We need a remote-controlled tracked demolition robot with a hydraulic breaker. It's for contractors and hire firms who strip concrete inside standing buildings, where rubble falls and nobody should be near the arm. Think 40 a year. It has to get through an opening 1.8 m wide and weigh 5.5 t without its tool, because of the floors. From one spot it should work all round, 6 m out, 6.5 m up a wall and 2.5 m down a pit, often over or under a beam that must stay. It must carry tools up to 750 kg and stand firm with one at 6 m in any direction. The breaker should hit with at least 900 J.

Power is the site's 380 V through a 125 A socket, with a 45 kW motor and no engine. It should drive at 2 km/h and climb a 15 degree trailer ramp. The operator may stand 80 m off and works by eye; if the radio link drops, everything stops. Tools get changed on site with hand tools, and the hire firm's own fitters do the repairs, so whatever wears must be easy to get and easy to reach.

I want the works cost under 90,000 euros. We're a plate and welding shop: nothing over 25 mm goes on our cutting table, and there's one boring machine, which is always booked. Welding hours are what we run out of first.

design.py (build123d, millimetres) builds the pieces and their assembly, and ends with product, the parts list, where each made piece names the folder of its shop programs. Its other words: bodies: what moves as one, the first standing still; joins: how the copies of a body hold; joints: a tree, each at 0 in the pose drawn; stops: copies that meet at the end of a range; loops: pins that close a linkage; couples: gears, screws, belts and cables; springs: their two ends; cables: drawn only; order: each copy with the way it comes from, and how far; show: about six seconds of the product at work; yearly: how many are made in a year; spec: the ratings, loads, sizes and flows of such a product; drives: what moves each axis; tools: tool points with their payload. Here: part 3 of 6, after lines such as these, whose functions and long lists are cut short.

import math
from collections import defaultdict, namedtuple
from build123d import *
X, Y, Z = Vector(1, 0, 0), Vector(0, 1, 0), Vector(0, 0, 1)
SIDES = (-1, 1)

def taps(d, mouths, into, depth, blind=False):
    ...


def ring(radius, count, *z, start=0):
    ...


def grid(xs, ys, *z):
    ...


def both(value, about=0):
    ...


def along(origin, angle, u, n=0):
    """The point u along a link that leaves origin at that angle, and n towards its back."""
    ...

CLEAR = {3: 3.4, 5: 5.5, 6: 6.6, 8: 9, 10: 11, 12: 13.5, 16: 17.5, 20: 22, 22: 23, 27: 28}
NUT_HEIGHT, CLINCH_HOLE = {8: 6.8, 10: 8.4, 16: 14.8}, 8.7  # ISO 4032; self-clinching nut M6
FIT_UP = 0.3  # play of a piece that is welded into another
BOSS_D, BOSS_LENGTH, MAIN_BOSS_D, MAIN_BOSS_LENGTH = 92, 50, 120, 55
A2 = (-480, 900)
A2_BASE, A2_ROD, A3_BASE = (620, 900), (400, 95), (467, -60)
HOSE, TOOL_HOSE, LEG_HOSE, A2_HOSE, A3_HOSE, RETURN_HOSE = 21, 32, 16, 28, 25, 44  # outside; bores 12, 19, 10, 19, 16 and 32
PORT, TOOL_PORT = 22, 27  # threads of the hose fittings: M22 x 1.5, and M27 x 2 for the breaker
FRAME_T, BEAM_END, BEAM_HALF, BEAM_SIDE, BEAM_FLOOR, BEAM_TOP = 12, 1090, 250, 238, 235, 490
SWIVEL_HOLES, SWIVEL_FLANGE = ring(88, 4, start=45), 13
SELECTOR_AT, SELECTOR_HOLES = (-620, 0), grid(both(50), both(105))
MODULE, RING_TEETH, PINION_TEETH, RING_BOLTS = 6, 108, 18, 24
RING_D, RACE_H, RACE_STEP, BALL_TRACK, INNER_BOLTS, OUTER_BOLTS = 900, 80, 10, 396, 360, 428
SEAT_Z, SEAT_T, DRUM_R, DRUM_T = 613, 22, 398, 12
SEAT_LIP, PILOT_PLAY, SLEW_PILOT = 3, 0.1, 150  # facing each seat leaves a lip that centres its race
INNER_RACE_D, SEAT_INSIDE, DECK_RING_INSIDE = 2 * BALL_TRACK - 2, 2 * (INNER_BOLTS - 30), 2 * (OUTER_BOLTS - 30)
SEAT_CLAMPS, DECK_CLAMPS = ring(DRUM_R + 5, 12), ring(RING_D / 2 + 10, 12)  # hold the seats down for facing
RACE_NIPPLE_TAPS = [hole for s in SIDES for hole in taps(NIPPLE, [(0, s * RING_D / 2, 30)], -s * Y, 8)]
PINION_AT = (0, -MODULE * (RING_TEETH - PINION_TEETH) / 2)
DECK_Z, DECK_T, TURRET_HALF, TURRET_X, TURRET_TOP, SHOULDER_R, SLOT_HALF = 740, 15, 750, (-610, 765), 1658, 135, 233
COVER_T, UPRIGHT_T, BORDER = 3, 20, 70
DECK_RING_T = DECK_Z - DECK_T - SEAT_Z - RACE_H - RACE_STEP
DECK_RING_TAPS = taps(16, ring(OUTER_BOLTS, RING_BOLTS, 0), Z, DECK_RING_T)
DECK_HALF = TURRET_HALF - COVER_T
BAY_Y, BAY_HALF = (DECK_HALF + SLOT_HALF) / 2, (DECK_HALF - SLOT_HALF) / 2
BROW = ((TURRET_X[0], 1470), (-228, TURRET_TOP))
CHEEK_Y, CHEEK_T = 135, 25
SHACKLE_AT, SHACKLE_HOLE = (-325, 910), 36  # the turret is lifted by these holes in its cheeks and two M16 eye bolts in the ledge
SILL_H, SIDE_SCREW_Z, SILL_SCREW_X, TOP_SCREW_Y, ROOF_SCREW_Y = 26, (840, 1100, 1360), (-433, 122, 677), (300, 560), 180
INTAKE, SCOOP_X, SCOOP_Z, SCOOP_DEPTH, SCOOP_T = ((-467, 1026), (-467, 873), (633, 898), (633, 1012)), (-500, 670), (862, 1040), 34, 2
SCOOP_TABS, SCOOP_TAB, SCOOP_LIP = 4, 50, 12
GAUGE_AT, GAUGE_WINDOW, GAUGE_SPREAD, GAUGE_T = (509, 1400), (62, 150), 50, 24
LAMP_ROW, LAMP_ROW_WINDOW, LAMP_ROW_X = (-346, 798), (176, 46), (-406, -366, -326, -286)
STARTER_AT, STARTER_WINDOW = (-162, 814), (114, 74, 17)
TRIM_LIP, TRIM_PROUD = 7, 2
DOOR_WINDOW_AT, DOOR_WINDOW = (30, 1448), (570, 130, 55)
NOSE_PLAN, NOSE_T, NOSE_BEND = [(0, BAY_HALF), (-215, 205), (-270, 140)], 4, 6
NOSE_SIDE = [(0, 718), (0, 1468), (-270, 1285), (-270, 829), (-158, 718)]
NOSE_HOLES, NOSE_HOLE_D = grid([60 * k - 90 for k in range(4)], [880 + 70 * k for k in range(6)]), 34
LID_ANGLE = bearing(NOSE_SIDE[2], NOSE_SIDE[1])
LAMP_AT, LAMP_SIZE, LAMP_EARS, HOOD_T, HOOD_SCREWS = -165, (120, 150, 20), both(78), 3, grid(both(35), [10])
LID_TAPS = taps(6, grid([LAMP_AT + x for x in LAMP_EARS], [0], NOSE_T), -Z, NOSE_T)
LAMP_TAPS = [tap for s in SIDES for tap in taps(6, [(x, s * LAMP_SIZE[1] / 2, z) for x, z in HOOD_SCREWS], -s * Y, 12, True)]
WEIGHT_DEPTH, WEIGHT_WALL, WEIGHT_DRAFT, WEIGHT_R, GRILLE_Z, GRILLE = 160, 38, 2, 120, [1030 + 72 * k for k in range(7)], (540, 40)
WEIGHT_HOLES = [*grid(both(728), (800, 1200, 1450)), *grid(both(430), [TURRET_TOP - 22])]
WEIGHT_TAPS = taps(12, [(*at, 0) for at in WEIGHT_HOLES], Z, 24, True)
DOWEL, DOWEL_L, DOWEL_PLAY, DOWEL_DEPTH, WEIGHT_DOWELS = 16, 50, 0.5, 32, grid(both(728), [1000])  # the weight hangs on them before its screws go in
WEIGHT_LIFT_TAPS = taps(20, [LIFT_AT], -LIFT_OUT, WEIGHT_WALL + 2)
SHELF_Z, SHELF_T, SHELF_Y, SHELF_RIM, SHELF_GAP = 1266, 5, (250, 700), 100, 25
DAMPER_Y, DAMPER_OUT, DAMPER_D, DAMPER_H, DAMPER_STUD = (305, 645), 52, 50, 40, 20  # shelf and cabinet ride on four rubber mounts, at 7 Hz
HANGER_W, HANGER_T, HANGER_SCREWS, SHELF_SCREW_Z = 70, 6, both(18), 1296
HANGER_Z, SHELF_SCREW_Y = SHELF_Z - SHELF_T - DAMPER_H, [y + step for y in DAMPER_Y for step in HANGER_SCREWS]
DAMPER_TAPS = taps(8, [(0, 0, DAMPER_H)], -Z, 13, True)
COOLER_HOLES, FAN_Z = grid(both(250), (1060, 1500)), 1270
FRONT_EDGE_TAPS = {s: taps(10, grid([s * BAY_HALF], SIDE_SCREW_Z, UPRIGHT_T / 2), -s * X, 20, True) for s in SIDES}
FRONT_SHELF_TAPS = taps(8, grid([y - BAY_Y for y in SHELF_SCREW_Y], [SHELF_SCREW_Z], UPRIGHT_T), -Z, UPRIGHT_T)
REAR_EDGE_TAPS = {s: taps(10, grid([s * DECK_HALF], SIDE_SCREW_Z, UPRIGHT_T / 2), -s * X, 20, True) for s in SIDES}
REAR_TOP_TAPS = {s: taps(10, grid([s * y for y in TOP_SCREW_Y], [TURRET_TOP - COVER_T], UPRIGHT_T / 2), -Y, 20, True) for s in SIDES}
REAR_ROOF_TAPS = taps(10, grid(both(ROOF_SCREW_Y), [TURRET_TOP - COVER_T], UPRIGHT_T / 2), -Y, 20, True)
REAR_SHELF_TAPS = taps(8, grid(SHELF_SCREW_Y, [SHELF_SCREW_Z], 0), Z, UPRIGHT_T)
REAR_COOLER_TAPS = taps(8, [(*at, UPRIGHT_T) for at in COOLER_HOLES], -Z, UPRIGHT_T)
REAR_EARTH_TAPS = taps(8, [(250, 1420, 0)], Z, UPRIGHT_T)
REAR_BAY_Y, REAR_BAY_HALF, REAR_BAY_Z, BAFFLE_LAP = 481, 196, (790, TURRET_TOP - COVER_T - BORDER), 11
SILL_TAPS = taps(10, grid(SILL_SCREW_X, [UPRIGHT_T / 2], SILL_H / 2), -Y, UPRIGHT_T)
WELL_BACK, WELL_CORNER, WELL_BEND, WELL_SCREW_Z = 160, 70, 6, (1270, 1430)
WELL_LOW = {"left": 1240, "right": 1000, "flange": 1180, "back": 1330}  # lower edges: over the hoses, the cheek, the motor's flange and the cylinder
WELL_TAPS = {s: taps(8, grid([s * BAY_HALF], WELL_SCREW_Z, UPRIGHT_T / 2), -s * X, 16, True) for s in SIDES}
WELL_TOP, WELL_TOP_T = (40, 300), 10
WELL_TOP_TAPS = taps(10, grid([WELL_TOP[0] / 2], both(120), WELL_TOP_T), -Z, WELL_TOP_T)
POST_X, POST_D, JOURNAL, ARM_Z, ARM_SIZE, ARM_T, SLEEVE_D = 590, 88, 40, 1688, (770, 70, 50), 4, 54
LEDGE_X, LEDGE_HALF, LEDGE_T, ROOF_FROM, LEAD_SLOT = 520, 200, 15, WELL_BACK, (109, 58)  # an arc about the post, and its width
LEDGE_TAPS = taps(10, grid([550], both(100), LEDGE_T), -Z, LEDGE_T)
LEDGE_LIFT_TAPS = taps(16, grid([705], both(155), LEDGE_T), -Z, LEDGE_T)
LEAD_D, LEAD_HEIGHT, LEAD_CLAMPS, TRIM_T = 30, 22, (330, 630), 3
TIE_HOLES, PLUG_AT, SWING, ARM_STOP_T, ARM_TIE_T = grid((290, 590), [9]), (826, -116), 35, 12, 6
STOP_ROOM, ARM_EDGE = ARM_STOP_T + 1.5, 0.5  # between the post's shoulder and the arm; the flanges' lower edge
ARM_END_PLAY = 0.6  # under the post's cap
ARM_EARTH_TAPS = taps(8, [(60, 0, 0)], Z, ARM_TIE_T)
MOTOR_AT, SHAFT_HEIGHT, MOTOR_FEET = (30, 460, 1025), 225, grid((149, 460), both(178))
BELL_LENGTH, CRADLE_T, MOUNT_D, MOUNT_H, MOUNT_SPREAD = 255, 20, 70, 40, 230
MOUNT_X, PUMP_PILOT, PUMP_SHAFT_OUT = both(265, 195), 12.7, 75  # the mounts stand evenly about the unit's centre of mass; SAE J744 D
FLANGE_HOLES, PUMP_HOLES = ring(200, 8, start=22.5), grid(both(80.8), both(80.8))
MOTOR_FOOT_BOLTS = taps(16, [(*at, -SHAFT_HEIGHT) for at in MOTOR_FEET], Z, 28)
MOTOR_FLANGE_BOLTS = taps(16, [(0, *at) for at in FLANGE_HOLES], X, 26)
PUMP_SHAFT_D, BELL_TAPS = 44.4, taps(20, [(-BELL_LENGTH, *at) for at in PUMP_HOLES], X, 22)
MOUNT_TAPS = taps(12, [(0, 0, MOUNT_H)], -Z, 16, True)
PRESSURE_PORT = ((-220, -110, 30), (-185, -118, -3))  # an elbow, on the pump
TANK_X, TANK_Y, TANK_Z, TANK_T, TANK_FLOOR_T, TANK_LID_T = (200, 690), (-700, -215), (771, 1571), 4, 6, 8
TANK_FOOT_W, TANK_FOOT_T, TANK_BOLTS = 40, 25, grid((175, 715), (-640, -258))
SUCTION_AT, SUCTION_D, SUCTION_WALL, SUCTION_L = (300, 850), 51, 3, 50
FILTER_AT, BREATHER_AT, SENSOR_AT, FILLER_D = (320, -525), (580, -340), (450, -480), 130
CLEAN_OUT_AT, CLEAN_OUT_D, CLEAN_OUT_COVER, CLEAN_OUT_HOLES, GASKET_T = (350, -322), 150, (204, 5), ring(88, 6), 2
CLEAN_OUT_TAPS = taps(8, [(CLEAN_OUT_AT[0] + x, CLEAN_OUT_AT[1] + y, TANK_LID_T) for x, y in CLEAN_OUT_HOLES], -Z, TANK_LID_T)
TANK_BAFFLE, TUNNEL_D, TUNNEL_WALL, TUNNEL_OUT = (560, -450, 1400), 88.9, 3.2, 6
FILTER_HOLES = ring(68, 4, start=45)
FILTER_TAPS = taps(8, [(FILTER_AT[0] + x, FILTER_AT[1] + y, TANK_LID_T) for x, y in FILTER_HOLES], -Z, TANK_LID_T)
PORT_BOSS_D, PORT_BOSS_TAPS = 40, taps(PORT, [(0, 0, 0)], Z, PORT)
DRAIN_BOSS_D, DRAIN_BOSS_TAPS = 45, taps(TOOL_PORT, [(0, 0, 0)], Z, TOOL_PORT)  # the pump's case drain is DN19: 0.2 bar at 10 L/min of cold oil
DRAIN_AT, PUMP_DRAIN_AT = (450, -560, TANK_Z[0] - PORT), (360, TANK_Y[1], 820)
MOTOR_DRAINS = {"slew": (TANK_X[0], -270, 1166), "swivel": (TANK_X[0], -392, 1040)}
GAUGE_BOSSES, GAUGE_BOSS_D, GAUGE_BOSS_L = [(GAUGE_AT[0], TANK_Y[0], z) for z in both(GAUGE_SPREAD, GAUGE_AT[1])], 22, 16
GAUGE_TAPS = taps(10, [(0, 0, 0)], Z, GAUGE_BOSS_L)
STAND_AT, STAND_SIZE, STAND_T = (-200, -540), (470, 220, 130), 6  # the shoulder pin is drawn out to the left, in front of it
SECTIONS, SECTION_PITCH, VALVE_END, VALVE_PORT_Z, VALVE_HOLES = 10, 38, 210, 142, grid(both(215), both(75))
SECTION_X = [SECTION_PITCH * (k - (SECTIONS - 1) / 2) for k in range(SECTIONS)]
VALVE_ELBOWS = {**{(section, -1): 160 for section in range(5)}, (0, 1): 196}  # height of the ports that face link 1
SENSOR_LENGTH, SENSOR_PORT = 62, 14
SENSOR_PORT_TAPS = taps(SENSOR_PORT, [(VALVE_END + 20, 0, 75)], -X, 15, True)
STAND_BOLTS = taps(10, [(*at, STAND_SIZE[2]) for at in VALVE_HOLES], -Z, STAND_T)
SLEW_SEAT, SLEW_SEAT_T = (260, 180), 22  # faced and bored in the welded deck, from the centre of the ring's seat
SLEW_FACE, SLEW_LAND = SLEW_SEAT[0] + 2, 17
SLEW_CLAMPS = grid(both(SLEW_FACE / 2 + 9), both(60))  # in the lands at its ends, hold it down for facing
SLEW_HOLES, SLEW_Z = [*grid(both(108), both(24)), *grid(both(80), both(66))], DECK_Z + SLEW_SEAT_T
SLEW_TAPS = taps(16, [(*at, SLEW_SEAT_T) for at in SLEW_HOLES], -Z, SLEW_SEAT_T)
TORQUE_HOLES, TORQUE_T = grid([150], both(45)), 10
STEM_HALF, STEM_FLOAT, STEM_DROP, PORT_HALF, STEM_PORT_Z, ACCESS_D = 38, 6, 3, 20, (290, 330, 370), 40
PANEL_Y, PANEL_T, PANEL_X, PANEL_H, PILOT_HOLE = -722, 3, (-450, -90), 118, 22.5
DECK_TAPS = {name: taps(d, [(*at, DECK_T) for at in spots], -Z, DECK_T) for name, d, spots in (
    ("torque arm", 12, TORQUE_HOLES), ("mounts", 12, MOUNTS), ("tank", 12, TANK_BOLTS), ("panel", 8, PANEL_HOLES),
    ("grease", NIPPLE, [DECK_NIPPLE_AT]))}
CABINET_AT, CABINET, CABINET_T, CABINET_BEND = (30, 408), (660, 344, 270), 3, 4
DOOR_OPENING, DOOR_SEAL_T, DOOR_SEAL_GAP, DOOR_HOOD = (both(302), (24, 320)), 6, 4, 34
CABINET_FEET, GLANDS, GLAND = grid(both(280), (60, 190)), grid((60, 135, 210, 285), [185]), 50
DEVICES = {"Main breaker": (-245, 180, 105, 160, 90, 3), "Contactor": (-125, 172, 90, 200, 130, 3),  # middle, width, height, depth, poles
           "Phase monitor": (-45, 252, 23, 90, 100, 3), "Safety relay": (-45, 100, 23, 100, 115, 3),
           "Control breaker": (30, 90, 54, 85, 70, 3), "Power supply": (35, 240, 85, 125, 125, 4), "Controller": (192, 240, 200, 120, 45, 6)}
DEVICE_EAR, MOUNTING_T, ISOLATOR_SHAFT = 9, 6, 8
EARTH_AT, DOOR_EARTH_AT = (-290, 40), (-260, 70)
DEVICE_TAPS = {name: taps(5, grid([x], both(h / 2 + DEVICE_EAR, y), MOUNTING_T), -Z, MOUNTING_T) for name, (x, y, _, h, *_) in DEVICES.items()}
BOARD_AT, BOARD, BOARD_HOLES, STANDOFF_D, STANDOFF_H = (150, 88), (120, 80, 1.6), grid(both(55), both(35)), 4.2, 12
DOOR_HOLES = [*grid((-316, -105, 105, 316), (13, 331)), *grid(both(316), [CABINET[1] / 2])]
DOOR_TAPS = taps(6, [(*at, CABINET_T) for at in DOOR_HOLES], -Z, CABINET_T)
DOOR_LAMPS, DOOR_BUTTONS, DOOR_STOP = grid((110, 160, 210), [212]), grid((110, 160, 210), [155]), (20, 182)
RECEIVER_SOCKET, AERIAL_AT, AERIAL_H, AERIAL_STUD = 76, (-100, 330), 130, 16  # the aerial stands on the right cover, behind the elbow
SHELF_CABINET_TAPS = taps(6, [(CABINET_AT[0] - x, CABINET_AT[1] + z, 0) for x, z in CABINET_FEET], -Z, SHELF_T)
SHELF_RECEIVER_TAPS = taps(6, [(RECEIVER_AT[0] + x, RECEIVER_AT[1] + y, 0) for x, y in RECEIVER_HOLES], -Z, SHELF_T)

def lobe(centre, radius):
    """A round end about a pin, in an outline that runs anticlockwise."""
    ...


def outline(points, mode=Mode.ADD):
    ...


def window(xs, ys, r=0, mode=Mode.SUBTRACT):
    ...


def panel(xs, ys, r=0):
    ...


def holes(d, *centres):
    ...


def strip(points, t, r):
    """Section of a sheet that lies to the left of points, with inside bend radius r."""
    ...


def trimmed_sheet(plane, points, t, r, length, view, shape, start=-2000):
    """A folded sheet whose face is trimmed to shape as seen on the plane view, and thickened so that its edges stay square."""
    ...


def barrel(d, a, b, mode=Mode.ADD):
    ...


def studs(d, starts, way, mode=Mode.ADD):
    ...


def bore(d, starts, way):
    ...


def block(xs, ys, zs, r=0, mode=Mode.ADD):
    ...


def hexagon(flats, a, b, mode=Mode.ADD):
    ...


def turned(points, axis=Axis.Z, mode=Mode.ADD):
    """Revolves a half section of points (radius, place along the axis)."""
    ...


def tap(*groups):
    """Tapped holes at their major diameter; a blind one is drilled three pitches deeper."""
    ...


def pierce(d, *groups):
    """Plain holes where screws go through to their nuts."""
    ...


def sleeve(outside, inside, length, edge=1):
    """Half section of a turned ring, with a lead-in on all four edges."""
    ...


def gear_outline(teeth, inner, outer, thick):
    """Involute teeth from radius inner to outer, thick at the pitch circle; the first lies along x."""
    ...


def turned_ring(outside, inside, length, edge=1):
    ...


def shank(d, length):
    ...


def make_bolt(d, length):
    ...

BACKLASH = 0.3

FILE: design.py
def make_inner_race():
    pitch = MODULE * RING_TEETH / 2
    with BuildPart() as part:
        turned([(pitch - 10, 0), (INNER_RACE_D / 2 - 1, 0), (INNER_RACE_D / 2, 1), (INNER_RACE_D / 2, RACE_H), (pitch - 10, RACE_H)])
        with Locations((0, 0, (RACE_H + RACE_STEP) / 2)):
            Torus(BALL_TRACK, 12.5)  # the row of balls
        extrude(gear_outline(RING_TEETH, pitch - 0.75 * MODULE, pitch + 1.25 * MODULE, (math.pi * MODULE + BACKLASH) / 2), RACE_H, Z, mode=Mode.SUBTRACT)
        bore(CLEAR[16], ring(INNER_BOLTS, RING_BOLTS), RACE_H * Z)
    return part.part


def make_outer_race():
    with BuildPart() as part:
        turned(sleeve(RING_D, 2 * BALL_TRACK + 2, RACE_H))
        with Locations((0, 0, (RACE_H - RACE_STEP) / 2)):
            Torus(BALL_TRACK, 12.6, mode=Mode.SUBTRACT)
        bore(CLEAR[16], ring(OUTER_BOLTS, RING_BOLTS), RACE_H * Z)
        tap(RACE_NIPPLE_TAPS)
    return part.part

def make_slew_drive():
    """Planetary gearbox, spring brake and piston motor; z is up from its seat."""
    with BuildPart() as part:
        r = (SLEW_PILOT - PILOT_PLAY) / 2
        turned([(30.1, -DECK_T - 15), (r - 1, -DECK_T - 15), (r, -DECK_T - 14), (r, 0), (84, 0), (84, 110), (90, 115), (90, 215), (76, 225), (76, 275),
                (60, 280), (60, 390), (0, 390), (0, 101), (30.1, 101)])
        with BuildSketch():
            RectangleRounded(SLEW_SEAT[0] - 4, SLEW_SEAT[1] - 4, 28)
            holes(CLEAR[16], *SLEW_HOLES)
            holes(100, (0, 0))
        extrude(amount=20)
        block(both(50), both(55), (390, 435), 8)  # cross-port relief valves
        studs(24, grid(both(25), [0], 435), 20 * Z)
    return part.part


def make_slew_pinion():
    pitch, low = MODULE * PINION_TEETH / 2, SEAT_Z + RACE_STEP - SLEW_Z
    with BuildPart() as part:
        extrude(Pos(Z=low) * gear_outline(PINION_TEETH, pitch - 1.25 * MODULE, pitch + MODULE, (math.pi * MODULE - BACKLASH) / 2), 66, Z)
        barrel(60, (0, 0, low), (0, 0, 100))
    return part.part


def make_swivel_body():
    under = -FRAME_T - SWIVEL_FLANGE
    with BuildPart() as part:
        turned([(0, -170), (65, -170), (65, under), (105, under), (105, -FRAME_T), (65, -FRAME_T), (65, 110), (40.1, 110), (40.1, -138.5), (47, -138.5), (47, -150), (0, -150)])
        for s in SIDES:  # port faces
            block((s * 54, s * 65), both(65), (-150, under - 2), mode=Mode.SUBTRACT)
        bore(CLEAR[12], [(*at, under) for at in SWIVEL_HOLES], SWIVEL_FLANGE * Z)
    return part.part


def make_swivel_stem():
    shoulder = DECK_Z - BEAM_TOP - STEM_DROP
    with BuildPart() as part:
        turned([(0, -149), (46, -149), (46, -139), (40, -139), (40, 110.5), (55, 110.5), (55, shoulder), (0, shoulder)])
        block(both(STEM_HALF), both(STEM_HALF), (shoulder, STEM_PORT_Z[-1] + 25), 3)
    return part.part


def make_torque_arm():
    """Turns the swivel's stem by its square head, and lets it float."""
    with BuildPart() as part:
        with BuildSketch():
            panel((-85, 175), both(70), 20)
            window(*[both(STEM_HALF + STEM_FLOAT)] * 2, 8)
            holes(CLEAR[12], *TORQUE_HOLES)
        extrude(amount=TORQUE_T)
    return part.part


def make_swivel_collar():
    """Rubber between stem and torque arm; it also keeps grit out of the ring gear."""
    with BuildPart() as part:
        block(*[both(STEM_HALF + STEM_FLOAT)] * 2, (-STEM_DROP, TORQUE_T), 8)
        block(*[both(STEM_HALF + 2 * STEM_FLOAT)] * 2, (TORQUE_T, TORQUE_T + 3), 12)
        block(both(STEM_HALF), both(STEM_HALF), (-STEM_DROP, TORQUE_T + 3), 3, Mode.SUBTRACT)
    return part.part


def blanking_plug(d, reach):
    """Rubber; its rim lies on z = 0."""
    r = d / 2 + 0.2
    with BuildPart() as part:
        turned([(0, -reach), (r - 1, -reach), (r, 1 - reach), (r, 0), (r + 6, 0), (r + 5, 2), (0, 2)])
    return part.part


def make_deck_plug():
    return blanking_plug(ACCESS_D, 20)


def make_lift_plug():
    return blanking_plug(20, 12)


def make_filler_plug():
    return blanking_plug(FILLER_D, COVER_T + 2)


def make_selector_block():
    """A valve for each outrigger: one section feeds them singly, in pairs, or all four together to lift the machine."""
    with BuildPart() as part:
        block(both(65), both(120), (0, 15), 8)
        block(both(65), both(88), (15, 110))
        studs(36, grid(both(32), both(45), 110), 60 * Z)
        bore(CLEAR[10], SELECTOR_HOLES, 15 * Z)
    return part.part


# ======== Turret frame

def make_deck():
    with BuildPart() as part:
        with BuildSketch():
            panel(TURRET_X, both(DECK_HALF))
            holes(120, (0, 0))
            holes(SLEW_PILOT + 6, PINION_AT)
            holes(70, DRAIN_AT)  # the tank drains through it
            holes(ACCESS_D, (-INNER_BOLTS, 0))  # reaches each bolt of the inner race, and its teeth with grease, as the turret turns
        extrude(amount=DECK_T)
        bore(CLEAR[6], DECK_CLAMPS, DECK_T * Z)
        tap(*DECK_TAPS.values())
    return part.part


def make_deck_ring():
    inside, pilot, outside = DECK_RING_INSIDE / 2, (RING_D + PILOT_PLAY) / 2, RING_D / 2 + 20
    with BuildPart() as part:
        turned([(inside, 0), (pilot, 0), (pilot, -SEAT_LIP), (outside, -SEAT_LIP), (outside, DECK_RING_T), (inside, DECK_RING_T)])
        tap(DECK_RING_TAPS)
        bore(CLEAR[6], [(*at, DECK_RING_T) for at in DECK_CLAMPS], -(DECK_RING_T + SEAT_LIP) * Z)
    return part.part


def make_slew_seat():
    """Its H7 bore takes the slew drive's spigot and sets the mesh."""
    with BuildPart() as part:
        with BuildSketch():
            RectangleRounded(SLEW_FACE + 2 * SLEW_LAND, SLEW_SEAT[1], 10)
            holes(SLEW_PILOT, (0, 0))
            holes(CLEAR[6], *SLEW_CLAMPS)
        extrude(amount=SLEW_SEAT_T + SEAT_LIP)
        block(both(SLEW_FACE / 2), both(SLEW_SEAT[1]), (SLEW_SEAT_T, SLEW_SEAT_T + SEAT_LIP), 0, Mode.SUBTRACT)
        tap(SLEW_TAPS)
    return part.part


def make_arm_cheek():
    front, rear = TURRET_X[0] + 10, TURRET_X[1] - UPRIGHT_T
    with BuildPart() as part:
        with BuildSketch():
            outline([(front, DECK_Z), (rear, DECK_Z), (rear, 1000), (560, 1000, 100), (400, 955, 200), (-250, 955, 300), lobe(A2, 110)])
            holes(MAIN_BOSS_D + FIT_UP, A2, A2_BASE)
            holes(SHACKLE_HOLE, SHACKLE_AT)
            window((110, 400), (790, 905), 50)  # hoses
            window((-260, 40), (765, 880), 45)
        extrude(amount=CHEEK_T)
    return part.part


def make_front_upright():
    inside = BAY_HALF - BORDER
    with BuildPart() as part:
        with BuildSketch():
            panel(both(BAY_HALF), (DECK_Z, NOSE_SIDE[1][1]))
            window(both(inside), (800, SHELF_Z - 10), 40)
            window(both(inside), (1330, 1430), 30)
        extrude(amount=UPRIGHT_T)
        tap(*FRONT_EDGE_TAPS.values(), *WELL_TAPS.values(), FRONT_SHELF_TAPS)
    return part.part


def make_rear_upright():
    top, r = TURRET_TOP - COVER_T, SHOULDER_R - COVER_T
    with BuildPart() as part:
        with BuildSketch():
            outline([(-DECK_HALF, DECK_Z), (DECK_HALF, DECK_Z), (DECK_HALF, top, r), (-DECK_HALF, top, r)])
            window(both(215), (1040, top - BORDER - 5), 30)
            for s in SIDES:
                bay = both(REAR_BAY_HALF, s * REAR_BAY_Y)
                window(bay, (REAR_BAY_Z[0], SHELF_Z - 10), 40)
                window(bay, (1335, REAR_BAY_Z[1]), 62)
        extrude(amount=UPRIGHT_T)
        bore(CLEAR[12], WEIGHT_HOLES, UPRIGHT_T * Z)
        bore(DOWEL, WEIGHT_DOWELS, UPRIGHT_T * Z)
        tap(*REAR_EDGE_TAPS.values(), *REAR_TOP_TAPS.values(), REAR_ROOF_TAPS, REAR_SHELF_TAPS, REAR_COOLER_TAPS, REAR_EARTH_TAPS)
    return part.part


def make_air_baffle():
    """Shuts the rear upright's windows on one side, so that the cooler's hot air can leave only by the grille."""
    with BuildPart() as part:
        with BuildSketch():
            panel(both(REAR_BAY_HALF + BAFFLE_LAP), (REAR_BAY_Z[0] - BAFFLE_LAP, REAR_BAY_Z[1] + BAFFLE_LAP), 50)
        extrude(amount=COVER_T)
    return part.part


BAY_X = (TURRET_X[0] + UPRIGHT_T, TURRET_X[1] - UPRIGHT_T)


def make_sill():
    with BuildPart() as part:
        with BuildSketch():
            panel(BAY_X, both(UPRIGHT_T / 2))
        extrude(amount=SILL_H)
        tap(SILL_TAPS)
    return part.part


def make_valve_stand():
    length, width, high = STAND_SIZE
    with BuildPart() as part:
        with BuildSketch(Plane.YZ):
            strip([(width / 2, 0), (width / 2, high), (-width / 2, high), (-width / 2, 0)], STAND_T, 10)
        extrude(amount=length / 2, both=True)
        pierce(CLEAR[10], STAND_BOLTS)
    return part.part


def lead_slot(grow=0, mode=Mode.SUBTRACT):
    """The mains lead follows the cable arm along this arc."""
    radius, width = LEAD_SLOT
    SlotArc(Edge.make_three_point_arc(*(along((POST_X, 0), turn, radius) for turn in (-SWING, 0, SWING))), width + 2 * grow, mode=mode)


def make_edge_trim():
    """Lines the slot in roof and ledge; z = 0 is the roof's top."""
    with BuildPart() as part:
        for grow, height in ((0, -COVER_T - LEDGE_T), (2 * TRIM_T, 2)):
            with BuildSketch():
                lead_slot(grow, Mode.ADD)
                lead_slot(-TRIM_T)
            extrude(amount=height)
    return part.part


def make_post_ledge():
    with BuildPart() as part:
        with BuildSketch():
            outline([(LEDGE_X, -130, 20), (POST_X + 50, -LEDGE_HALF, 40), (BAY_X[1], -LEDGE_HALF), (BAY_X[1], LEDGE_HALF), (POST_X + 50, LEDGE_HALF, 40), (LEDGE_X, 130, 20)])
            holes(JOURNAL + FIT_UP, (POST_X, 0))
            lead_slot()
        extrude(amount=LEDGE_T)
        tap(LEDGE_TAPS, LEDGE_LIFT_TAPS)
    return part.part


POST_RISE = ARM_Z - STOP_ROOM - TURRET_TOP + COVER_T
POST_TOP = POST_RISE + STOP_ROOM + ARM_SIZE[2] + ARM_END_PLAY
POST_TAPS = taps(12, [(0, 0, POST_TOP)], -Z, 26, True)


def make_cable_post():
    r, big = JOURNAL / 2, POST_D / 2
    with BuildPart() as part:
        turned([(0, -LEDGE_T), (r - 1, -LEDGE_T), (r, 1 - LEDGE_T), (r, 0), (big, 0), (big, POST_RISE - 1), (big - 1, POST_RISE),
                (r - 0.1, POST_RISE), (r - 0.1, POST_TOP - 1), (r - 1.1, POST_TOP), (0, POST_TOP)])
        tap(POST_TAPS)
    return part.part


def make_cable_arm():
    length, width, high = ARM_SIZE
    with BuildPart() as part:
        with BuildSketch(Plane.YZ.offset(-62)):
            strip([(width / 2, 0), (width / 2, high), (-width / 2, high), (-width / 2, 0)], ARM_T, 4)
        extrude(amount=length + 62)
        with BuildSketch(Plane.XZ):
            outline([(-62, ARM_EDGE), (length, ARM_EDGE), (length, 10, 4), (length - 42, high - 12), (length - 42, high), (-62, high)])
        extrude(amount=width, both=True, mode=Mode.INTERSECT)
        bore(JOURNAL + 1, [(0, 0, high - ARM_T)], ARM_T * Z)
        bore(CLEAR[6], [(x, -width / 2, z) for x, z in TIE_HOLES], width * Y)
    return part.part


def make_arm_sleeve():
    return turned_ring(SLEEVE_D, JOURNAL, STOP_ROOM + ARM_SIZE[2] - ARM_T)


def make_arm_stop():
    """A sector: one is welded to the post's shoulder and one under the arm's flanges, and their ends meet."""
    with BuildPart() as part:
        with BuildSketch():
            Circle(POST_D / 2)
            holes(SLEEVE_D + 1, (0, 0))
            outline([(0, 0), *(along((0, 0), turn, 2 * POST_D) for turn in (SWING / 2 - 90, 0, 90 - SWING / 2))], Mode.INTERSECT)
        extrude(amount=ARM_STOP_T)
    return part.part


def make_arm_tie():
    """Ties the sleeve to both flanges of the arm, and takes its earth strap."""
    with BuildPart() as part:
        with BuildSketch():
            panel((-40, 75), both(ARM_SIZE[1] / 2 - ARM_T), 4)
            holes(SLEEVE_D + FIT_UP, (0, 0))
        extrude(amount=ARM_TIE_T)
        tap(ARM_EARTH_TAPS)
    return part.part


def make_lead_clamp():
    """DIN 3015, on its weld plate under the arm's web."""
    top = ARM_SIZE[2] - ARM_T
    with BuildPart() as part:
        block(both(15), both(26), (top - 3, top))
        block(both(15), both(29), (2 * LEAD_HEIGHT - top + 3, top - 3), 3)
        bore(LEAD_D, [(-15, 0, LEAD_HEIGHT)], 30 * X)
    return part.part


def make_mains_plug():
    """IEC 60309, 125 A; it hangs from its cable gland at z = 0."""
    with BuildPart() as part:
        turned([(0, -240), (56, -240), (60, -236), (60, -200), (50, -196), (50, -70), (38, -50), (38, -12), (26, 0), (0, 0)])
        bore(84, [(0, 0, -240)], 55 * Z)
        studs(10, ring(20, 4, -235), 50 * Z)
    return part.part


# ======== Covers

def side_cover():
    """The left one: a flat side, rolled over to the top and cut back along the brow."""
    (x0, z0), (x1, z1) = BROW
    shape = [(x0, DECK_Z), (TURRET_X[1], DECK_Z), (TURRET_X[1], 2 * z1 - z0), (2 * x1 - x0, 2 * z1 - z0), (x0, z0)]
    section = [(-SLOT_HALF, TURRET_TOP), (-TURRET_HALF, TURRET_TOP), (-TURRET_HALF, DECK_Z - 10)]
    with BuildPart() as part:
        trimmed_sheet(Plane.YZ.offset(x0 - 10), section, COVER_T, SHOULDER_R - COVER_T, 1500, Plane.XZ, shape)
        with BuildSketch(Plane.XZ.offset(TURRET_HALF)):
            outline([(x, z, 35 if x < 0 else 15) for x, z in INTAKE])
            with Locations(*grid((x0 + UPRIGHT_T / 2, TURRET_X[1] - UPRIGHT_T / 2), SIDE_SCREW_Z), *grid(SILL_SCREW_X, [DECK_Z + SILL_H / 2])):
                Circle(CLEAR[10] / 2)
        extrude(amount=-COVER_T, mode=Mode.SUBTRACT)
        bore(CLEAR[10], [(TURRET_X[1] - UPRIGHT_T / 2, -y, TURRET_TOP) for y in TOP_SCREW_Y], -COVER_T * Z)
    return part.part


LEFT_WINDOWS = {"Gauge trim": (GAUGE_AT, GAUGE_WINDOW), "Lamp trim": (LAMP_ROW, LAMP_ROW_WINDOW), "Starter trim": (STARTER_AT, STARTER_WINDOW)}


def opening(size, grow=0, mode=Mode.ADD):
    """Width and height, with a corner radius or else with round ends."""
    width, high = size[0] + 2 * grow, size[1] + 2 * grow
    if size[2:]:
        RectangleRounded(width, high, size[2] + grow, mode=mode)
    else:
        SlotOverall(max(width, high), min(width, high), rotation=90 * (high > width), mode=mode)


def window_trim(size):
    """Rubber edging round a window; z = 0 is the cover's face."""
    with BuildPart() as part:
        for grow, height in ((0, -COVER_T - TRIM_PROUD), (TRIM_LIP, TRIM_PROUD)):
            with BuildSketch():
                opening(size, grow)
                opening(size, -TRIM_T, Mode.SUBTRACT)
            extrude(amount=height)
    return part.part


def make_left_cover():
    with BuildPart() as part:
        add(side_cover())
        with BuildSketch(Plane.XZ.offset(TURRET_HALF)):
            for centre, size in LEFT_WINDOWS.values():
                with Locations(centre):
                    opening(size)
        extrude(amount=-COVER_T, mode=Mode.SUBTRACT)
        bore(FILLER_D, [(*FILTER_AT, TURRET_TOP)], -COVER_T * Z)  # the tank is filled through its filter
    return part.part


def make_right_cover():
    with BuildPart() as part:
        add(mirror(side_cover(), Plane.XZ, mode=Mode.PRIVATE))
        with BuildSketch(Plane.XZ.offset(-TURRET_HALF)):
            with Locations(DOOR_WINDOW_AT):
                opening(DOOR_WINDOW)
        extrude(amount=COVER_T, mode=Mode.SUBTRACT)
        bore(PILOT_HOLE, [(*AERIAL_AT, TURRET_TOP)], -COVER_T * Z)
    return part.part


def make_brow():
    """Closes a cover's sloping front; x runs up the slope and y outward."""
    length = math.dist(*BROW)
    round_part = length * SHOULDER_R / (BROW[1][1] - BROW[0][1])
    crease = (length - round_part, TURRET_HALF - SHOULDER_R)
    with BuildPart() as part:
        with BuildSketch():
            with BuildLine():
                EllipticalCenterArc(crease, round_part, SHOULDER_R, 0, arc_size=90)
                Polyline((crease[0], TURRET_HALF), (0, TURRET_HALF), (0, SLOT_HALF), (length, SLOT_HALF), (length, crease[1]))
            make_face()
        extrude(amount=COVER_T)
    return part.part


def make_air_scoop():
    """Lies behind the intake and lets air in at both ends and between the tabs of both flanges."""
    (low, high), pitch = SCOOP_Z, (SCOOP_X[1] - SCOOP_X[0] - SCOOP_TAB) / (SCOOP_TABS - 1)
    with BuildPart() as part:
        with BuildSketch(Plane.YZ.offset(SCOOP_X[0])):
            strip([(0, low), (SCOOP_DEPTH, low), (SCOOP_DEPTH, high), (0, high)], SCOOP_T, 3)
        extrude(amount=SCOOP_X[1] - SCOOP_X[0])
        for x in (SCOOP_X[0] + k * pitch for k in range(SCOOP_TABS - 1)):
            block((x + SCOOP_TAB, x + pitch), (-10, SCOOP_DEPTH - SCOOP_LIP), SCOOP_Z, 5, Mode.SUBTRACT)
    return part.part


def well_wall(*lower_edge):
    """Seen from the side: it stays under the cover's top and brow."""
    (x0, z0), (x1, z1) = BROW
    outline([*lower_edge, (WELL_BACK, z1 - COVER_T), (x1, z1 - COVER_T), (x0, z0 - COVER_T)])
    holes(CLEAR[8], *grid([x0 + UPRIGHT_T / 2], WELL_SCREW_Z))


def make_well_left():
    """The left wall, folded round to make the back."""
    front, step, low, back = TURRET_X[0], -110, WELL_LOW["left"], WELL_LOW["back"]
    plan = [(front, -SLOT_HALF), (WELL_BACK - WELL_CORNER, -SLOT_HALF), (WELL_BACK, WELL_CORNER - SLOT_HALF), (WELL_BACK, SLOT_HALF - COVER_T)]
    with BuildPart() as part:
        with BuildSketch(Plane.XY.offset(low)):
            strip(plan, COVER_T, WELL_BEND)
        extrude(amount=TURRET_TOP - low)
        with BuildSketch(Plane.XZ):
            well_wall((front, low), (step, low, 60), (step + back - low, back, 60), (WELL_BACK, back))
        extrude(amount=SLOT_HALF, both=True, mode=Mode.INTERSECT)
    return part.part


def make_well_right():
    front, step, low, back = TURRET_X[0], MOTOR_AT[0] - 50, WELL_LOW["right"], WELL_LOW["flange"]
    with BuildPart() as part:
        with BuildSketch():
            well_wall((front, low), (step, low, 20), (step, back, 20), (WELL_BACK, back, 20))
        extrude(amount=COVER_T)
    return part.part


def make_well_top():
    """Takes the screws at the roof's front edge."""
    with BuildPart() as part:
        with BuildSketch():
            panel((0, WELL_TOP[0]), both(WELL_TOP[1] / 2))
        extrude(amount=WELL_TOP_T)
        tap(WELL_TOP_TAPS)
    return part.part


def make_roof():
    with BuildPart() as part:
        with BuildSketch():
            panel((ROOF_FROM, TURRET_X[1]), both(SLOT_HALF - 1), 3)
            holes(POST_D + 14, (POST_X, 0))
            lead_slot()
            holes(CLEAR[10], *(hole.mouth + WELL_BACK * X for hole in WELL_TOP_TAPS))
            holes(CLEAR[10], *(hole.mouth for hole in LEDGE_TAPS), *grid([TURRET_X[1] - UPRIGHT_T / 2], both(ROOF_SCREW_Y)))
        extrude(amount=COVER_T)
    return part.part


NOSE_OUTLINE = NOSE_PLAN + [(x, -y) for x, y in NOSE_PLAN[::-1]]


def make_front_guard():
    (_, low), (_, top), (nose, brow), (_, chin), (heel, _) = NOSE_SIDE
    shape = [(10, low), (10, top + 10 * (top - brow) / -nose), (nose - 10, brow - 10 * (top - brow) / -nose), (nose - 10, chin + 10 * (chin - low) / (heel - nose)), (heel, low)]
    with BuildPart() as part:
        trimmed_sheet(Plane.XY.offset(700), NOSE_OUTLINE, NOSE_T, NOSE_BEND, 800, Plane.XZ, shape)
        bore(NOSE_HOLE_D, [(nose, *at) for at in NOSE_HOLES], NOSE_T * X)
    return part.part


def make_guard_lid():
    stretch = 1 / math.cos(math.radians(LID_ANGLE))
    with BuildPart() as part:
        with BuildSketch():
            outline([(x * stretch, y, 8 * (x < 0)) for x, y in NOSE_OUTLINE])
            holes(20, (LAMP_AT, 0))  # the lamp's lead
        extrude(amount=NOSE_T)
        pierce(CLINCH_HOLE, LID_TAPS)
    return part.part


def make_guard_chin():
    plan = [(10, BAY_HALF), *NOSE_PLAN, (-280, 128)]
    with BuildPart() as part:
        trimmed_sheet(Plane.XZ.offset(-300), [NOSE_SIDE[0], NOSE_SIDE[4], NOSE_SIDE[3]], NOSE_T, NOSE_BEND, 600, Plane.XY, plan + [(x, -y) for x, y in plan[::-1]])
    return part.part


def make_work_lamp():
    length, width, high = LAMP_SIZE
    with BuildPart() as part:
        block(both(length / 2), both(width / 2), (0, high), 8)
        block(both(LAMP_EARS[1] + 10), both(12), (0, 5), 4)
        bore(CLEAR[6], grid(LAMP_EARS, [0]), 5 * Z)
        tap(LAMP_TAPS)
    return part.part


def make_lamp_hood():
    """A slotted stone guard over the lamp."""
    half, top = LAMP_SIZE[1] / 2 + HOOD_T, 38
    with BuildPart() as part:
        with BuildSketch(Plane.YZ):
            strip([(half, 1), (half, top), (-half, top), (-half, 1)], HOOD_T, 3)
        extrude(amount=130, both=True)
        with BuildSketch(Plane.XZ):
            outline([(-80, 1), (125, 1), (125, 6), (62, top - 9), (62, top), (-66, top), (-66, top - 9), (-80, 8)])
            holes(CLEAR[6], *HOOD_SCREWS)
        extrude(amount=half, both=True, mode=Mode.INTERSECT)
        with BuildSketch(Plane.XY.offset(top)):
            with Locations((-2, 0)), GridLocations(20, 0, 6, 1):
                SlotOverall(116, 11, rotation=90)
        extrude(amount=-HOOD_T, mode=Mode.SUBTRACT)
    return part.part


def weight_body(inset, depth):
    """The rear end's outer body, or its hollow; z runs back from the rear upright."""
    half, low, top = TURRET_HALF - inset, DECK_Z - DECK_T + inset, TURRET_TOP - inset
    with BuildPart() as part:
        with BuildSketch():
            outline([(-half, low), (half, low), (half, top, SHOULDER_R - inset), (-half, top, SHOULDER_R - inset)])
        extrude(amount=depth, taper=WEIGHT_DRAFT)
        fillet(part.faces().sort_by(Axis.Z)[-1].edges().sort_by(Axis.Y)[1:], WEIGHT_R - inset)
        chin = part.faces().filter_by(GeomType.PLANE).sort_by(Axis.Y)[0]
        fillet(chin.edges().sort_by(Axis.Z)[1:], 12 if inset else 30)
    return part.part


def weight_core():
    with BuildPart() as part:
        add(weight_body(WEIGHT_WALL, WEIGHT_DEPTH - WEIGHT_WALL))
        with BuildSketch(Plane.XY.offset(WEIGHT_DEPTH - WEIGHT_WALL)):
            with Locations(*grid([0], GRILLE_Z)):
                SlotOverall(*GRILLE)
        extrude(amount=WEIGHT_WALL, taper=3)
    return part.part


def make_rear_weight():
    with BuildPart() as part:
        add(weight_body(0, WEIGHT_DEPTH))
        add(weight_core(), mode=Mode.SUBTRACT)
        bore(DOWEL + DOWEL_PLAY, WEIGHT_DOWELS, DOWEL_DEPTH * Z)
        tap(WEIGHT_TAPS, WEIGHT_LIFT_TAPS)
    return part.part


# ======== Power unit, bought: x runs back from the motor's flange

def make_motor():
    with BuildPart() as part:
        turned([(30.1, -5), (174.9, -5), (174.9, 0), (225, 0), (225, 26), (150, 26), (165, 70), (196, 80), (196, 560), (214, 565), (214, 670, 25),
                (0, 670), (0, 640), (30.1, 640), (30.1, 531), (122, 531), (122, 109), (30.1, 109)], Axis.X)
        with BuildSketch(Plane.YZ.offset(95)):
            with PolarLocations(205, 36):
                Rectangle(28, 8)
        extrude(amount=450)
        for s in SIDES:
            block((110, 500), (s * 130, s * 212), (-SHAFT_HEIGHT, 28 - SHAFT_HEIGHT))
            block((190, 420), (s * 110, s * 150), (20 - SHAFT_HEIGHT, -125))
        block((370, 540), both(95), (180, 330), 15)  # terminal box
        barrel(48, (540, -50, 295), (570, -50, 295))
        barrel(18, (540, 60, 295), (560, 60, 295))  # thermistors
        pierce(19, MOTOR_FOOT_BOLTS, MOTOR_FLANGE_BOLTS)
    return part.part


def make_motor_rotor():
    """Its shaft end is 60 x 140, with a key of 18."""
    with BuildPart() as part:
        turned([(0, -140), (30, -140), (30, 110), (121, 110), (121, 530), (30, 530), (30, 639), (0, 639)], Axis.X)
        block((-140, -20), both(9), (20, 34))
    return part.part


def make_coupling():
    with BuildPart() as part:
        r, tip, end = PUMP_SHAFT_D / 2, PUMP_SHAFT_OUT - BELL_LENGTH, PUMP_PILOT + 4 - BELL_LENGTH
        turned([(30, -55), (55, -55), (55, -125), (68, -125), (68, -195), (45, -195), (45, end), (r, end), (r, tip), (0, tip), (0, -140), (30, -140)], Axis.X)
        block((-140, -55), both(9), (20, 34.3), mode=Mode.SUBTRACT)
    return part.part


def make_bell_housing():
    with BuildPart() as part:
        turned([(175, 0), (225, 0), (225, -20), (178, -20), (142, 22 - BELL_LENGTH), (142, -BELL_LENGTH), (76.2, -BELL_LENGTH),
                (76.2, 22 - BELL_LENGTH), (130, 22 - BELL_LENGTH), (168, -12), (175, -12)], Axis.X)
        bore(CLEAR[16], [(0, *at) for at in FLANGE_HOLES], -20 * X)
        tap(BELL_TAPS)
    return part.part


def make_pump():
    """Its body runs to -x from its flange."""
    with BuildPart() as part:
        barrel(152.3, (0, 0, 0), (PUMP_PILOT, 0, 0))
        block((-20, 0), both(100), both(100))
        turned([(0, -20), (80, -20), (95, -60), (95, -290, 15), (0, -290)], Axis.X)
        block((-270, -130), both(45), (70, 135), 8)  # load-sensing and pressure regulator
        block((-270, -190), both(40), (-130, -70), 15)  # suction elbow
        block((-270, -190), (-140, 40), (-190, -115), 15)
        barrel(SUCTION_D, (-190, -100, -150), (-140, -100, -150))
        barrel(50, Vector(PRESSURE_PORT[0]) + 40 * Y, Vector(PRESSURE_PORT[0]) - 22 * Y)
        barrel(36, *PRESSURE_PORT)
        barrel(28, (-60, -70, 0), (-60, -105, 0))  # case drain
        bore(CLEAR[20], [(0, *at) for at in PUMP_HOLES], -20 * X)
        barrel(PUMP_SHAFT_D + 0.1, (PUMP_PILOT, 0, 0), (-146, 0, 0), Mode.SUBTRACT)
    return part.part


def make_pump_shaft():
    with BuildPart() as part:
        barrel(PUMP_SHAFT_D, (-145, 0, 0), (PUMP_SHAFT_OUT, 0, 0))
    return part.part


def make_motor_cradle():
    """A rail under the motor's feet on one side; it reaches forward under the bell housing."""
    (front, rear), (foot, foot_y), edge = MOUNT_X, MOTOR_FEET[1], MOUNT_SPREAD + 32
    with BuildPart() as part:
        with BuildSketch():
            outline([(front - 35, MOUNT_SPREAD - 32, 25), (foot - 40, foot_y - 30, 40), (rear + 40, foot_y - 30, 20), (rear + 40, edge, 20), (front - 35, edge, 25)])
            holes(CLEAR[16], *MOTOR_FEET[1::2])
        extrude(amount=CRADLE_T)
        bore(CLEAR[12], grid(MOUNT_X, [MOUNT_SPREAD]), CRADLE_T * Z)
    return part.part


def make_rubber_mount():
    with BuildPart() as part:
        r = MOUNT_D / 2
        turned([(0, -20), (6, -20), (6, 0), (r, 0), (r, 22), (r - 5, 28), (r - 10, 28), (r - 10, MOUNT_H), (0, MOUNT_H)])
        tap(MOUNT_TAPS)
    return part.part


def make_valve_bank():
    with BuildPart() as part:
        block(both(VALVE_END + 22), both(88), (0, 12), 6)
        for x in SECTION_X:
            block(both(SECTION_PITCH / 2 - 0.5, x), both(60), (12, 120))
            block(both(16, x), (-145, -60), (45, 125))  # proportional coils
        for s in SIDES:  # inlet with relief valve, and end plate
            block(both(20, s * VALVE_END), both(60), (12, 120))
        block(both(VALVE_END), both(55), (12, 115))
        studs(26, [(x, 60, 75) for x in SECTION_X], 38 * Y)
        studs(32, grid([*SECTION_X, VALVE_END], both(30), 120), (VALVE_PORT_Z - 120) * Z)
        barrel(RETURN_HOSE, (VALVE_END, -30, 120), (VALVE_END, -30, VALVE_PORT_Z))
        for (section, side), high in VALVE_ELBOWS.items():
            barrel(30, (SECTION_X[section], -30 * side, 120), (SECTION_X[section], -30 * side, high + 16))
            barrel(28, (SECTION_X[section], -30 * side, high), (SECTION_X[section], 60, high))
        bore(CLEAR[10], VALVE_HOLES, 12 * Z)
        tap(SENSOR_PORT_TAPS)
    return part.part


def make_pressure_sensor():
    with BuildPart() as part:
        turned([*shank(SENSOR_PORT, 12), (11, 0), (11, SENSOR_LENGTH - 14), (6, SENSOR_LENGTH - 12), (6, SENSOR_LENGTH), (0, SENSOR_LENGTH)])
        hexagon(24, (0, 0, 0), (0, 0, 10))
    return part.part

def make_cooler():
    """z runs back from the rear upright; the fan's shroud stands through it."""
    with BuildPart() as part:
        block(both(225), (1000, 1590), (0, 80))
        block(both(270), (1030, 1530), (0, 4))
        with BuildSketch(Plane.XY.offset(80)):
            with Locations((0, 1285)), GridLocations(0, 24, 1, 20):
                Rectangle(420, 12)
        extrude(amount=-8, mode=Mode.SUBTRACT)
        studs(RETURN_HOSE, grid(both(170), [1548], 0), -45 * Z)
        barrel(410, (0, FAN_Z, -70), (0, FAN_Z, 0))
        barrel(394, (0, FAN_Z, -64), (0, FAN_Z, 0), Mode.SUBTRACT)
        with BuildSketch(Plane.XY.offset(-70)):
            with Locations((0, FAN_Z)), PolarLocations(130, 24):
                Rectangle(120, 10)
        extrude(amount=6, mode=Mode.SUBTRACT)
        barrel(110, (0, FAN_Z, -100), (0, FAN_Z, -52))
        barrel(12, (0, FAN_Z, -52), (0, FAN_Z, -10))
        bore(CLEAR[8], COOLER_HOLES, 4 * Z)
    return part.part


def make_cooler_fan():
    blade = Pos(118, 0, -31) * Rot(X=28) * Solid.make_box(140, 60, 3, Plane((-70, -30, -1.5)))
    with BuildPart() as part:
        turned(sleeve(120, 12.1, 40))
        with PolarLocations(0, 7):
            add(Pos(Z=51) * blade)
    return part.part


# ======== Oil tank, 180 litres

def tank_wall(points):
    with BuildPart() as part:
        with BuildSketch(Plane.XY.offset(TANK_Z[0])):
            strip(points, TANK_T, 6)
        extrude(amount=TANK_Z[1] - TANK_Z[0])
    return part.part


def make_tank_outer_wall():
    (front, rear), (outer, inner) = TANK_X, TANK_Y
    with BuildPart() as part:
        add(tank_wall([(front, inner - TANK_T), (front, outer), (rear, outer)]))
        bore(GAUGE_BOSS_D + FIT_UP, GAUGE_BOSSES, TANK_T * Y)
        bore(TUNNEL_D + FIT_UP, [(A2_BASE[0], outer, A2_BASE[1])], TANK_T * Y)
        bore(PORT_BOSS_D + FIT_UP, MOTOR_DRAINS.values(), TANK_T * X)
    return part.part


def make_gauge_boss():
    with BuildPart() as part:
        barrel(GAUGE_BOSS_D, (0, 0, 0), (0, 0, GAUGE_BOSS_L))
        tap(GAUGE_TAPS)
    return part.part


def make_port_boss():
    with BuildPart() as part:
        barrel(PORT_BOSS_D, (0, 0, 0), (0, 0, PORT))
        tap(PORT_BOSS_TAPS)
    return part.part


def make_drain_boss():
    with BuildPart() as part:
        barrel(DRAIN_BOSS_D, (0, 0, 0), (0, 0, TOOL_PORT))
        tap(DRAIN_BOSS_TAPS)
    return part.part


def make_drain_plug():
    with BuildPart() as part:
        turned([*shank(PORT, PORT), (15, 0), (15, 3), (0, 3)])
        hexagon(22, (0, 0, 3), (0, 0, 12))
    return part.part


def make_tank_inner_wall():
    (front, rear), (outer, inner) = TANK_X, TANK_Y
    with BuildPart() as part:
        add(tank_wall([(rear, outer + TANK_T), (rear, inner), (front, inner)]))
        bore(SUCTION_D + FIT_UP, [(SUCTION_AT[0], inner, SUCTION_AT[1])], -TANK_T * Y)
        bore(DRAIN_BOSS_D + FIT_UP, [PUMP_DRAIN_AT], -TANK_T * Y)
        bore(TUNNEL_D + FIT_UP, [(A2_BASE[0], inner, A2_BASE[1])], -TANK_T * Y)
    return part.part


def tank_plan():
    panel((TANK_X[0] - 6, TANK_X[1] + 6), (TANK_Y[0] - 6, TANK_Y[1] + 6), 8)


def make_tank_floor():
    with BuildPart() as part:
        with BuildSketch():
            tank_plan()
            holes(PORT_BOSS_D + FIT_UP, DRAIN_AT)
        extrude(amount=TANK_FLOOR_T)
    return part.part


def make_tank_lid():
    with BuildPart() as part:
        with BuildSketch():
            tank_plan()
            holes(102, FILTER_AT)
            holes(CLEAN_OUT_D, CLEAN_OUT_AT)
            holes(PORT_BOSS_D + FIT_UP, BREATHER_AT, SENSOR_AT)
        extrude(amount=TANK_LID_T)
        tap(FILTER_TAPS, CLEAN_OUT_TAPS)
    return part.part


def make_tank_cover():
    with BuildPart() as part:
        with BuildSketch():
            Circle(CLEAN_OUT_COVER[0] / 2)
            holes(CLEAR[8], *CLEAN_OUT_HOLES)
        extrude(amount=CLEAN_OUT_COVER[1])
    return part.part


def make_tank_gasket():
    """Drawn free; the cover squeezes it by a sixth."""
    with BuildPart() as part:
        with BuildSketch():
            Circle(CLEAN_OUT_COVER[0] / 2)
            holes(CLEAN_OUT_D, (0, 0))
            holes(CLEAR[8], *CLEAN_OUT_HOLES)
        extrude(amount=1.2 * GASKET_T)
    return part.part


def make_tank_baffle():
    """Sends the returning oil round the tank's rear before it reaches the suction."""
    (end, _, top), front, floor = TANK_BAFFLE, TANK_X[0] + TANK_T, TANK_Z[0]
    with BuildPart() as part:
        with BuildSketch():
            outline([(front, floor + 15), (front + 15, floor), (end, floor), (end, top, 30), (front, top)])
        extrude(amount=TANK_T)
    return part.part


def make_pin_tunnel():
    """Runs through the tank in line with the A2 cylinder's base pin: spanner and pin pass through it."""
    with BuildPart() as part:
        with BuildSketch():
            Circle(TUNNEL_D / 2)
            Circle(TUNNEL_D / 2 - TUNNEL_WALL, mode=Mode.SUBTRACT)
        extrude(amount=TANK_Y[1] - TANK_Y[0] + 2 * TUNNEL_OUT)
    return part.part


def make_tank_foot():
    ends = grid([x for x, _ in TANK_BOLTS[::2]], [0])
    with BuildPart() as part:
        with BuildSketch():
            panel((ends[0][0] - 20, ends[1][0] + 20), both(TANK_FOOT_W / 2))
        extrude(amount=TANK_FOOT_T)
        bore(CLEAR[12], ends, TANK_FOOT_T * Z)
    return part.part


def make_suction_pipe():
    with BuildPart() as part:
        with BuildSketch():
            Circle(SUCTION_D / 2)
            Circle(SUCTION_D / 2 - SUCTION_WALL, mode=Mode.SUBTRACT)
        extrude(amount=SUCTION_L + 10)
    return part.part


def make_return_filter():
    with BuildPart() as part:
        turned([(0, -320), (50, -320), (50, 0), (80, 0), (80, 12), (56, 12), (56, 62), (45, 70), (0, 70)])
        barrel(RETURN_HOSE, (0, 0, 38), (0, 85, 38))
        barrel(22, (0, 0, 38), (-85, 0, 38))  # blockage switch
        barrel(70, (0, 0, -320), (0, 0, 55), Mode.SUBTRACT)
        barrel(32, (0, 0, 38), (0, 85, 38), Mode.SUBTRACT)
        bore(CLEAR[8], FILTER_HOLES, 12 * Z)
    return part.part


def make_breather():
    with BuildPart() as part:
        turned([*shank(PORT, PORT), (20, 0), (20, 18), (38, 20), (38, 62, 8), (0, 62)])
    return part.part


def make_oil_sensor():
    with BuildPart() as part:
        turned([(0, -300), (7, -300), (7, -PORT), (PORT / 2, -PORT), (PORT / 2, 0), (14, 0), (14, 45), (0, 45)])
        hexagon(30, (0, 0, 0), (0, 0, 12))
    return part.part


def make_level_gauge():
    with BuildPart() as part:
        with BuildSketch():
            SlotCenterToCenter(2 * GAUGE_SPREAD, 36, rotation=90)
            holes(CLEAR[10], *grid([0], both(GAUGE_SPREAD)))
        extrude(amount=GAUGE_T)
        barrel(14, (0, 18 - GAUGE_SPREAD, GAUGE_T - 2), (0, GAUGE_SPREAD - 18, GAUGE_T - 2))
        bore(16, grid([0], both(GAUGE_SPREAD), GAUGE_T / 2 - 5), 10 * Z)  # chambers round the bolts, and the sight tube between them
        bore(8, [(0, -GAUGE_SPREAD, GAUGE_T / 2)], 2 * GAUGE_SPREAD * Y)
    return part.part


def make_banjo_bolt():
    """Hollow: it leads the oil from the tank into the gauge."""
    with BuildPart() as part:
        add(make_bolt(10, GAUGE_T + GAUGE_BOSS_L))
        barrel(4.5, (0, 0, -GAUGE_T - GAUGE_BOSS_L), (0, 0, 3 - GAUGE_T / 2), Mode.SUBTRACT)
        bore(4, [(0, -5, -GAUGE_T / 2)], 10 * Y)
    return part.part


# ======== Electrics

DAMPERS = grid((BAY_X[0] + DAMPER_OUT, BAY_X[1] - DAMPER_OUT), DAMPER_Y)


def make_shelf():
    """A channel whose flanges hang down on each side of the motor."""
    (front, rear), (inner, outer) = BAY_X, SHELF_Y
    with BuildPart() as part:
        with BuildSketch(Plane.YZ.offset(front + SHELF_GAP)):
            strip([(outer, -SHELF_RIM), (outer, 0), (inner, 0), (inner, -SHELF_RIM)], SHELF_T, SHELF_T)
        extrude(amount=rear - front - 2 * SHELF_GAP)
        block((385, 615), (345, 575), (-SHELF_T, 0), 20, Mode.SUBTRACT)  # the motor's terminal box stands through
        bore(CLEAR[8], DAMPERS, -SHELF_T * Z)
        pierce(CLINCH_HOLE, SHELF_CABINET_TAPS, SHELF_RECEIVER_TAPS)
    return part.part


def make_shelf_hanger():
    """x runs out from an upright's face; the rubber mount stands on z = 0."""
    screws = SHELF_SCREW_Z - HANGER_Z
    with BuildPart() as part:
        with BuildSketch(Plane.XZ):
            strip([(0, screws + 20), (0, -HANGER_T), (DAMPER_OUT + DAMPER_D / 2, -HANGER_T)], HANGER_T, HANGER_T)
        extrude(amount=HANGER_W / 2, both=True)
        bore(CLEAR[8], [(0, y, screws) for y in HANGER_SCREWS], HANGER_T * X)
        bore(CLEAR[8], [(DAMPER_OUT, 0, 0)], -HANGER_T * Z)
    return part.part


def make_shelf_mount():
    with BuildPart() as part:
        r = DAMPER_D / 2
        turned([*shank(8, DAMPER_STUD), (r, 0), (r, 22), (r - 4, 28), (r - 7, 28), (r - 7, DAMPER_H), (0, DAMPER_H)])
        tap(DAMPER_TAPS)
    return part.part


def make_cabinet():
    length, high, deep = CABINET
    with BuildPart() as part:
        with BuildSketch(Plane.YZ):
            strip([(0, deep), (0, 0), (high, 0), (high, deep)], CABINET_T, CABINET_BEND)
        extrude(amount=length / 2, both=True)
        bore(CLEAR[6], [(x, 0, z) for x, z in CABINET_FEET], CABINET_T * Y)
        bore(CLEAR[8], [EARTH_AT], CABINET_T * Z)
    return part.part


def make_mounting_plate():
    with BuildPart() as part:
        with BuildSketch():
            panel(both(CABINET[0] / 2 - 15), (15, CABINET[1] - 10), 6)
            holes(STANDOFF_D, *((BOARD_AT[0] + x, BOARD_AT[1] + y) for x, y in BOARD_HOLES))
            holes(CLEAR[8], EARTH_AT)
        extrude(amount=MOUNTING_T)
        tap(*DEVICE_TAPS.values())
    return part.part


def cabinet_end(glands):
    """About the cabinet's middle; the rear one is turned half round."""
    length, high, deep = CABINET
    half = high / 2 - CABINET_T
    with BuildPart() as part:
        with BuildSketch(Plane.YZ.offset(length / 2 - CABINET_T)):
            outline([(-half, CABINET_T, 5), (half, CABINET_T, 5), (half, deep), (-half, deep)])
            holes(GLAND + 0.5, *((y - high / 2, z) for y, z in glands))
        extrude(amount=CABINET_T)
    return part.part


def make_cabinet_front_end():
    return cabinet_end(GLANDS[1:2])


def make_cabinet_rear_end():
    return cabinet_end([(CABINET[1] - y, z) for y, z in GLANDS])


def door_rim():
    panel(both(CABINET[0] / 2), (0, CABINET[1]), 2)
    window(*DOOR_OPENING, 6)


def make_door_frame():
    """Welded all round to the cabinet's mouth: one flat face for the seal."""
    with BuildPart() as part:
        with BuildSketch():
            door_rim()
        extrude(amount=CABINET_T)
        pierce(CLINCH_HOLE, DOOR_TAPS)
    return part.part


def make_door_seal():
    """Drawn free; the door squeezes it by a third."""
    with BuildPart() as part:
        with BuildSketch():
            door_rim()
            holes(CLEAR[6], *DOOR_HOLES)
        extrude(amount=DOOR_SEAL_T)
    return part.part


def make_cabinet_door():
    """Its top edge is folded back over the seal, and sheds the water."""
    length, high, _ = CABINET
    with BuildPart() as part:
        with BuildSketch(Plane.YZ):
            strip([(0, 0), (high + CABINET_BEND, 0), (high + CABINET_BEND, -DOOR_HOOD)], CABINET_T, CABINET_BEND)
        extrude(amount=length / 2, both=True)
        for d, centres in ((CLEAR[6], DOOR_HOLES), (CLEAR[8], [DOOR_EARTH_AT]), (PILOT_HOLE, [*DOOR_LAMPS, *DOOR_BUTTONS, DOOR_STOP, DEVICES["Main breaker"][:2]])):
            bore(d, centres, CABINET_T * Z)
    return part.part


def make_cable_gland():
    """M50 x 1.5; it seals and grips one lead of 27 to 35, or several through its insert."""
    r = GLAND / 2
    with BuildPart() as part:
        turned([(17, -15), (r, -15), (r, 0), (27, 0), (27, 34), (20, 42), (17, 42)])
        for z in (0, 16):
            with BuildSketch(Plane.XY.offset(z)):
                RegularPolygon(57 / 2, 6, major_radius=False)
                Circle(20, mode=Mode.SUBTRACT)
            extrude(amount=8)
    return part.part


def make_gland_nut():
    with BuildPart() as part:
        hexagon(60, (0, 0, 0), (0, 0, 8))
        bore(GLAND, [(0, 0, 0)], 8 * Z)
    return part.part


def device(name):
    """Switchgear on two mounting ears, with a row of terminals at each end."""
    _, _, width, high, deep, poles = DEVICES[name]
    with BuildPart() as part:
        block(both(width / 2), both(high / 2), (0, deep * 0.65))
        block(both(width / 2 - 1), both(high * 0.3), (deep * 0.65, deep), 3)
        block(both(10), both(high / 2 + DEVICE_EAR + 7), (0, 4.5), 3)
        with BuildSketch(Plane.XY.offset(deep * 0.65)):
            with GridLocations(width / poles, high * 0.8, poles, 2):
                Circle(min(width / poles * 0.3, 7))
        extrude(amount=-8, mode=Mode.SUBTRACT)
        bore(CLEAR[5], grid([0], both(high / 2 + DEVICE_EAR)), 4.5 * Z)
    return part.part


def make_main_breaker():
    with BuildPart() as part:
        add(device("Main breaker"))
        bore(ISOLATOR_SHAFT + 0.4, [(0, 0, DEVICES["Main breaker"][4])], -25 * Z)
    return part.part
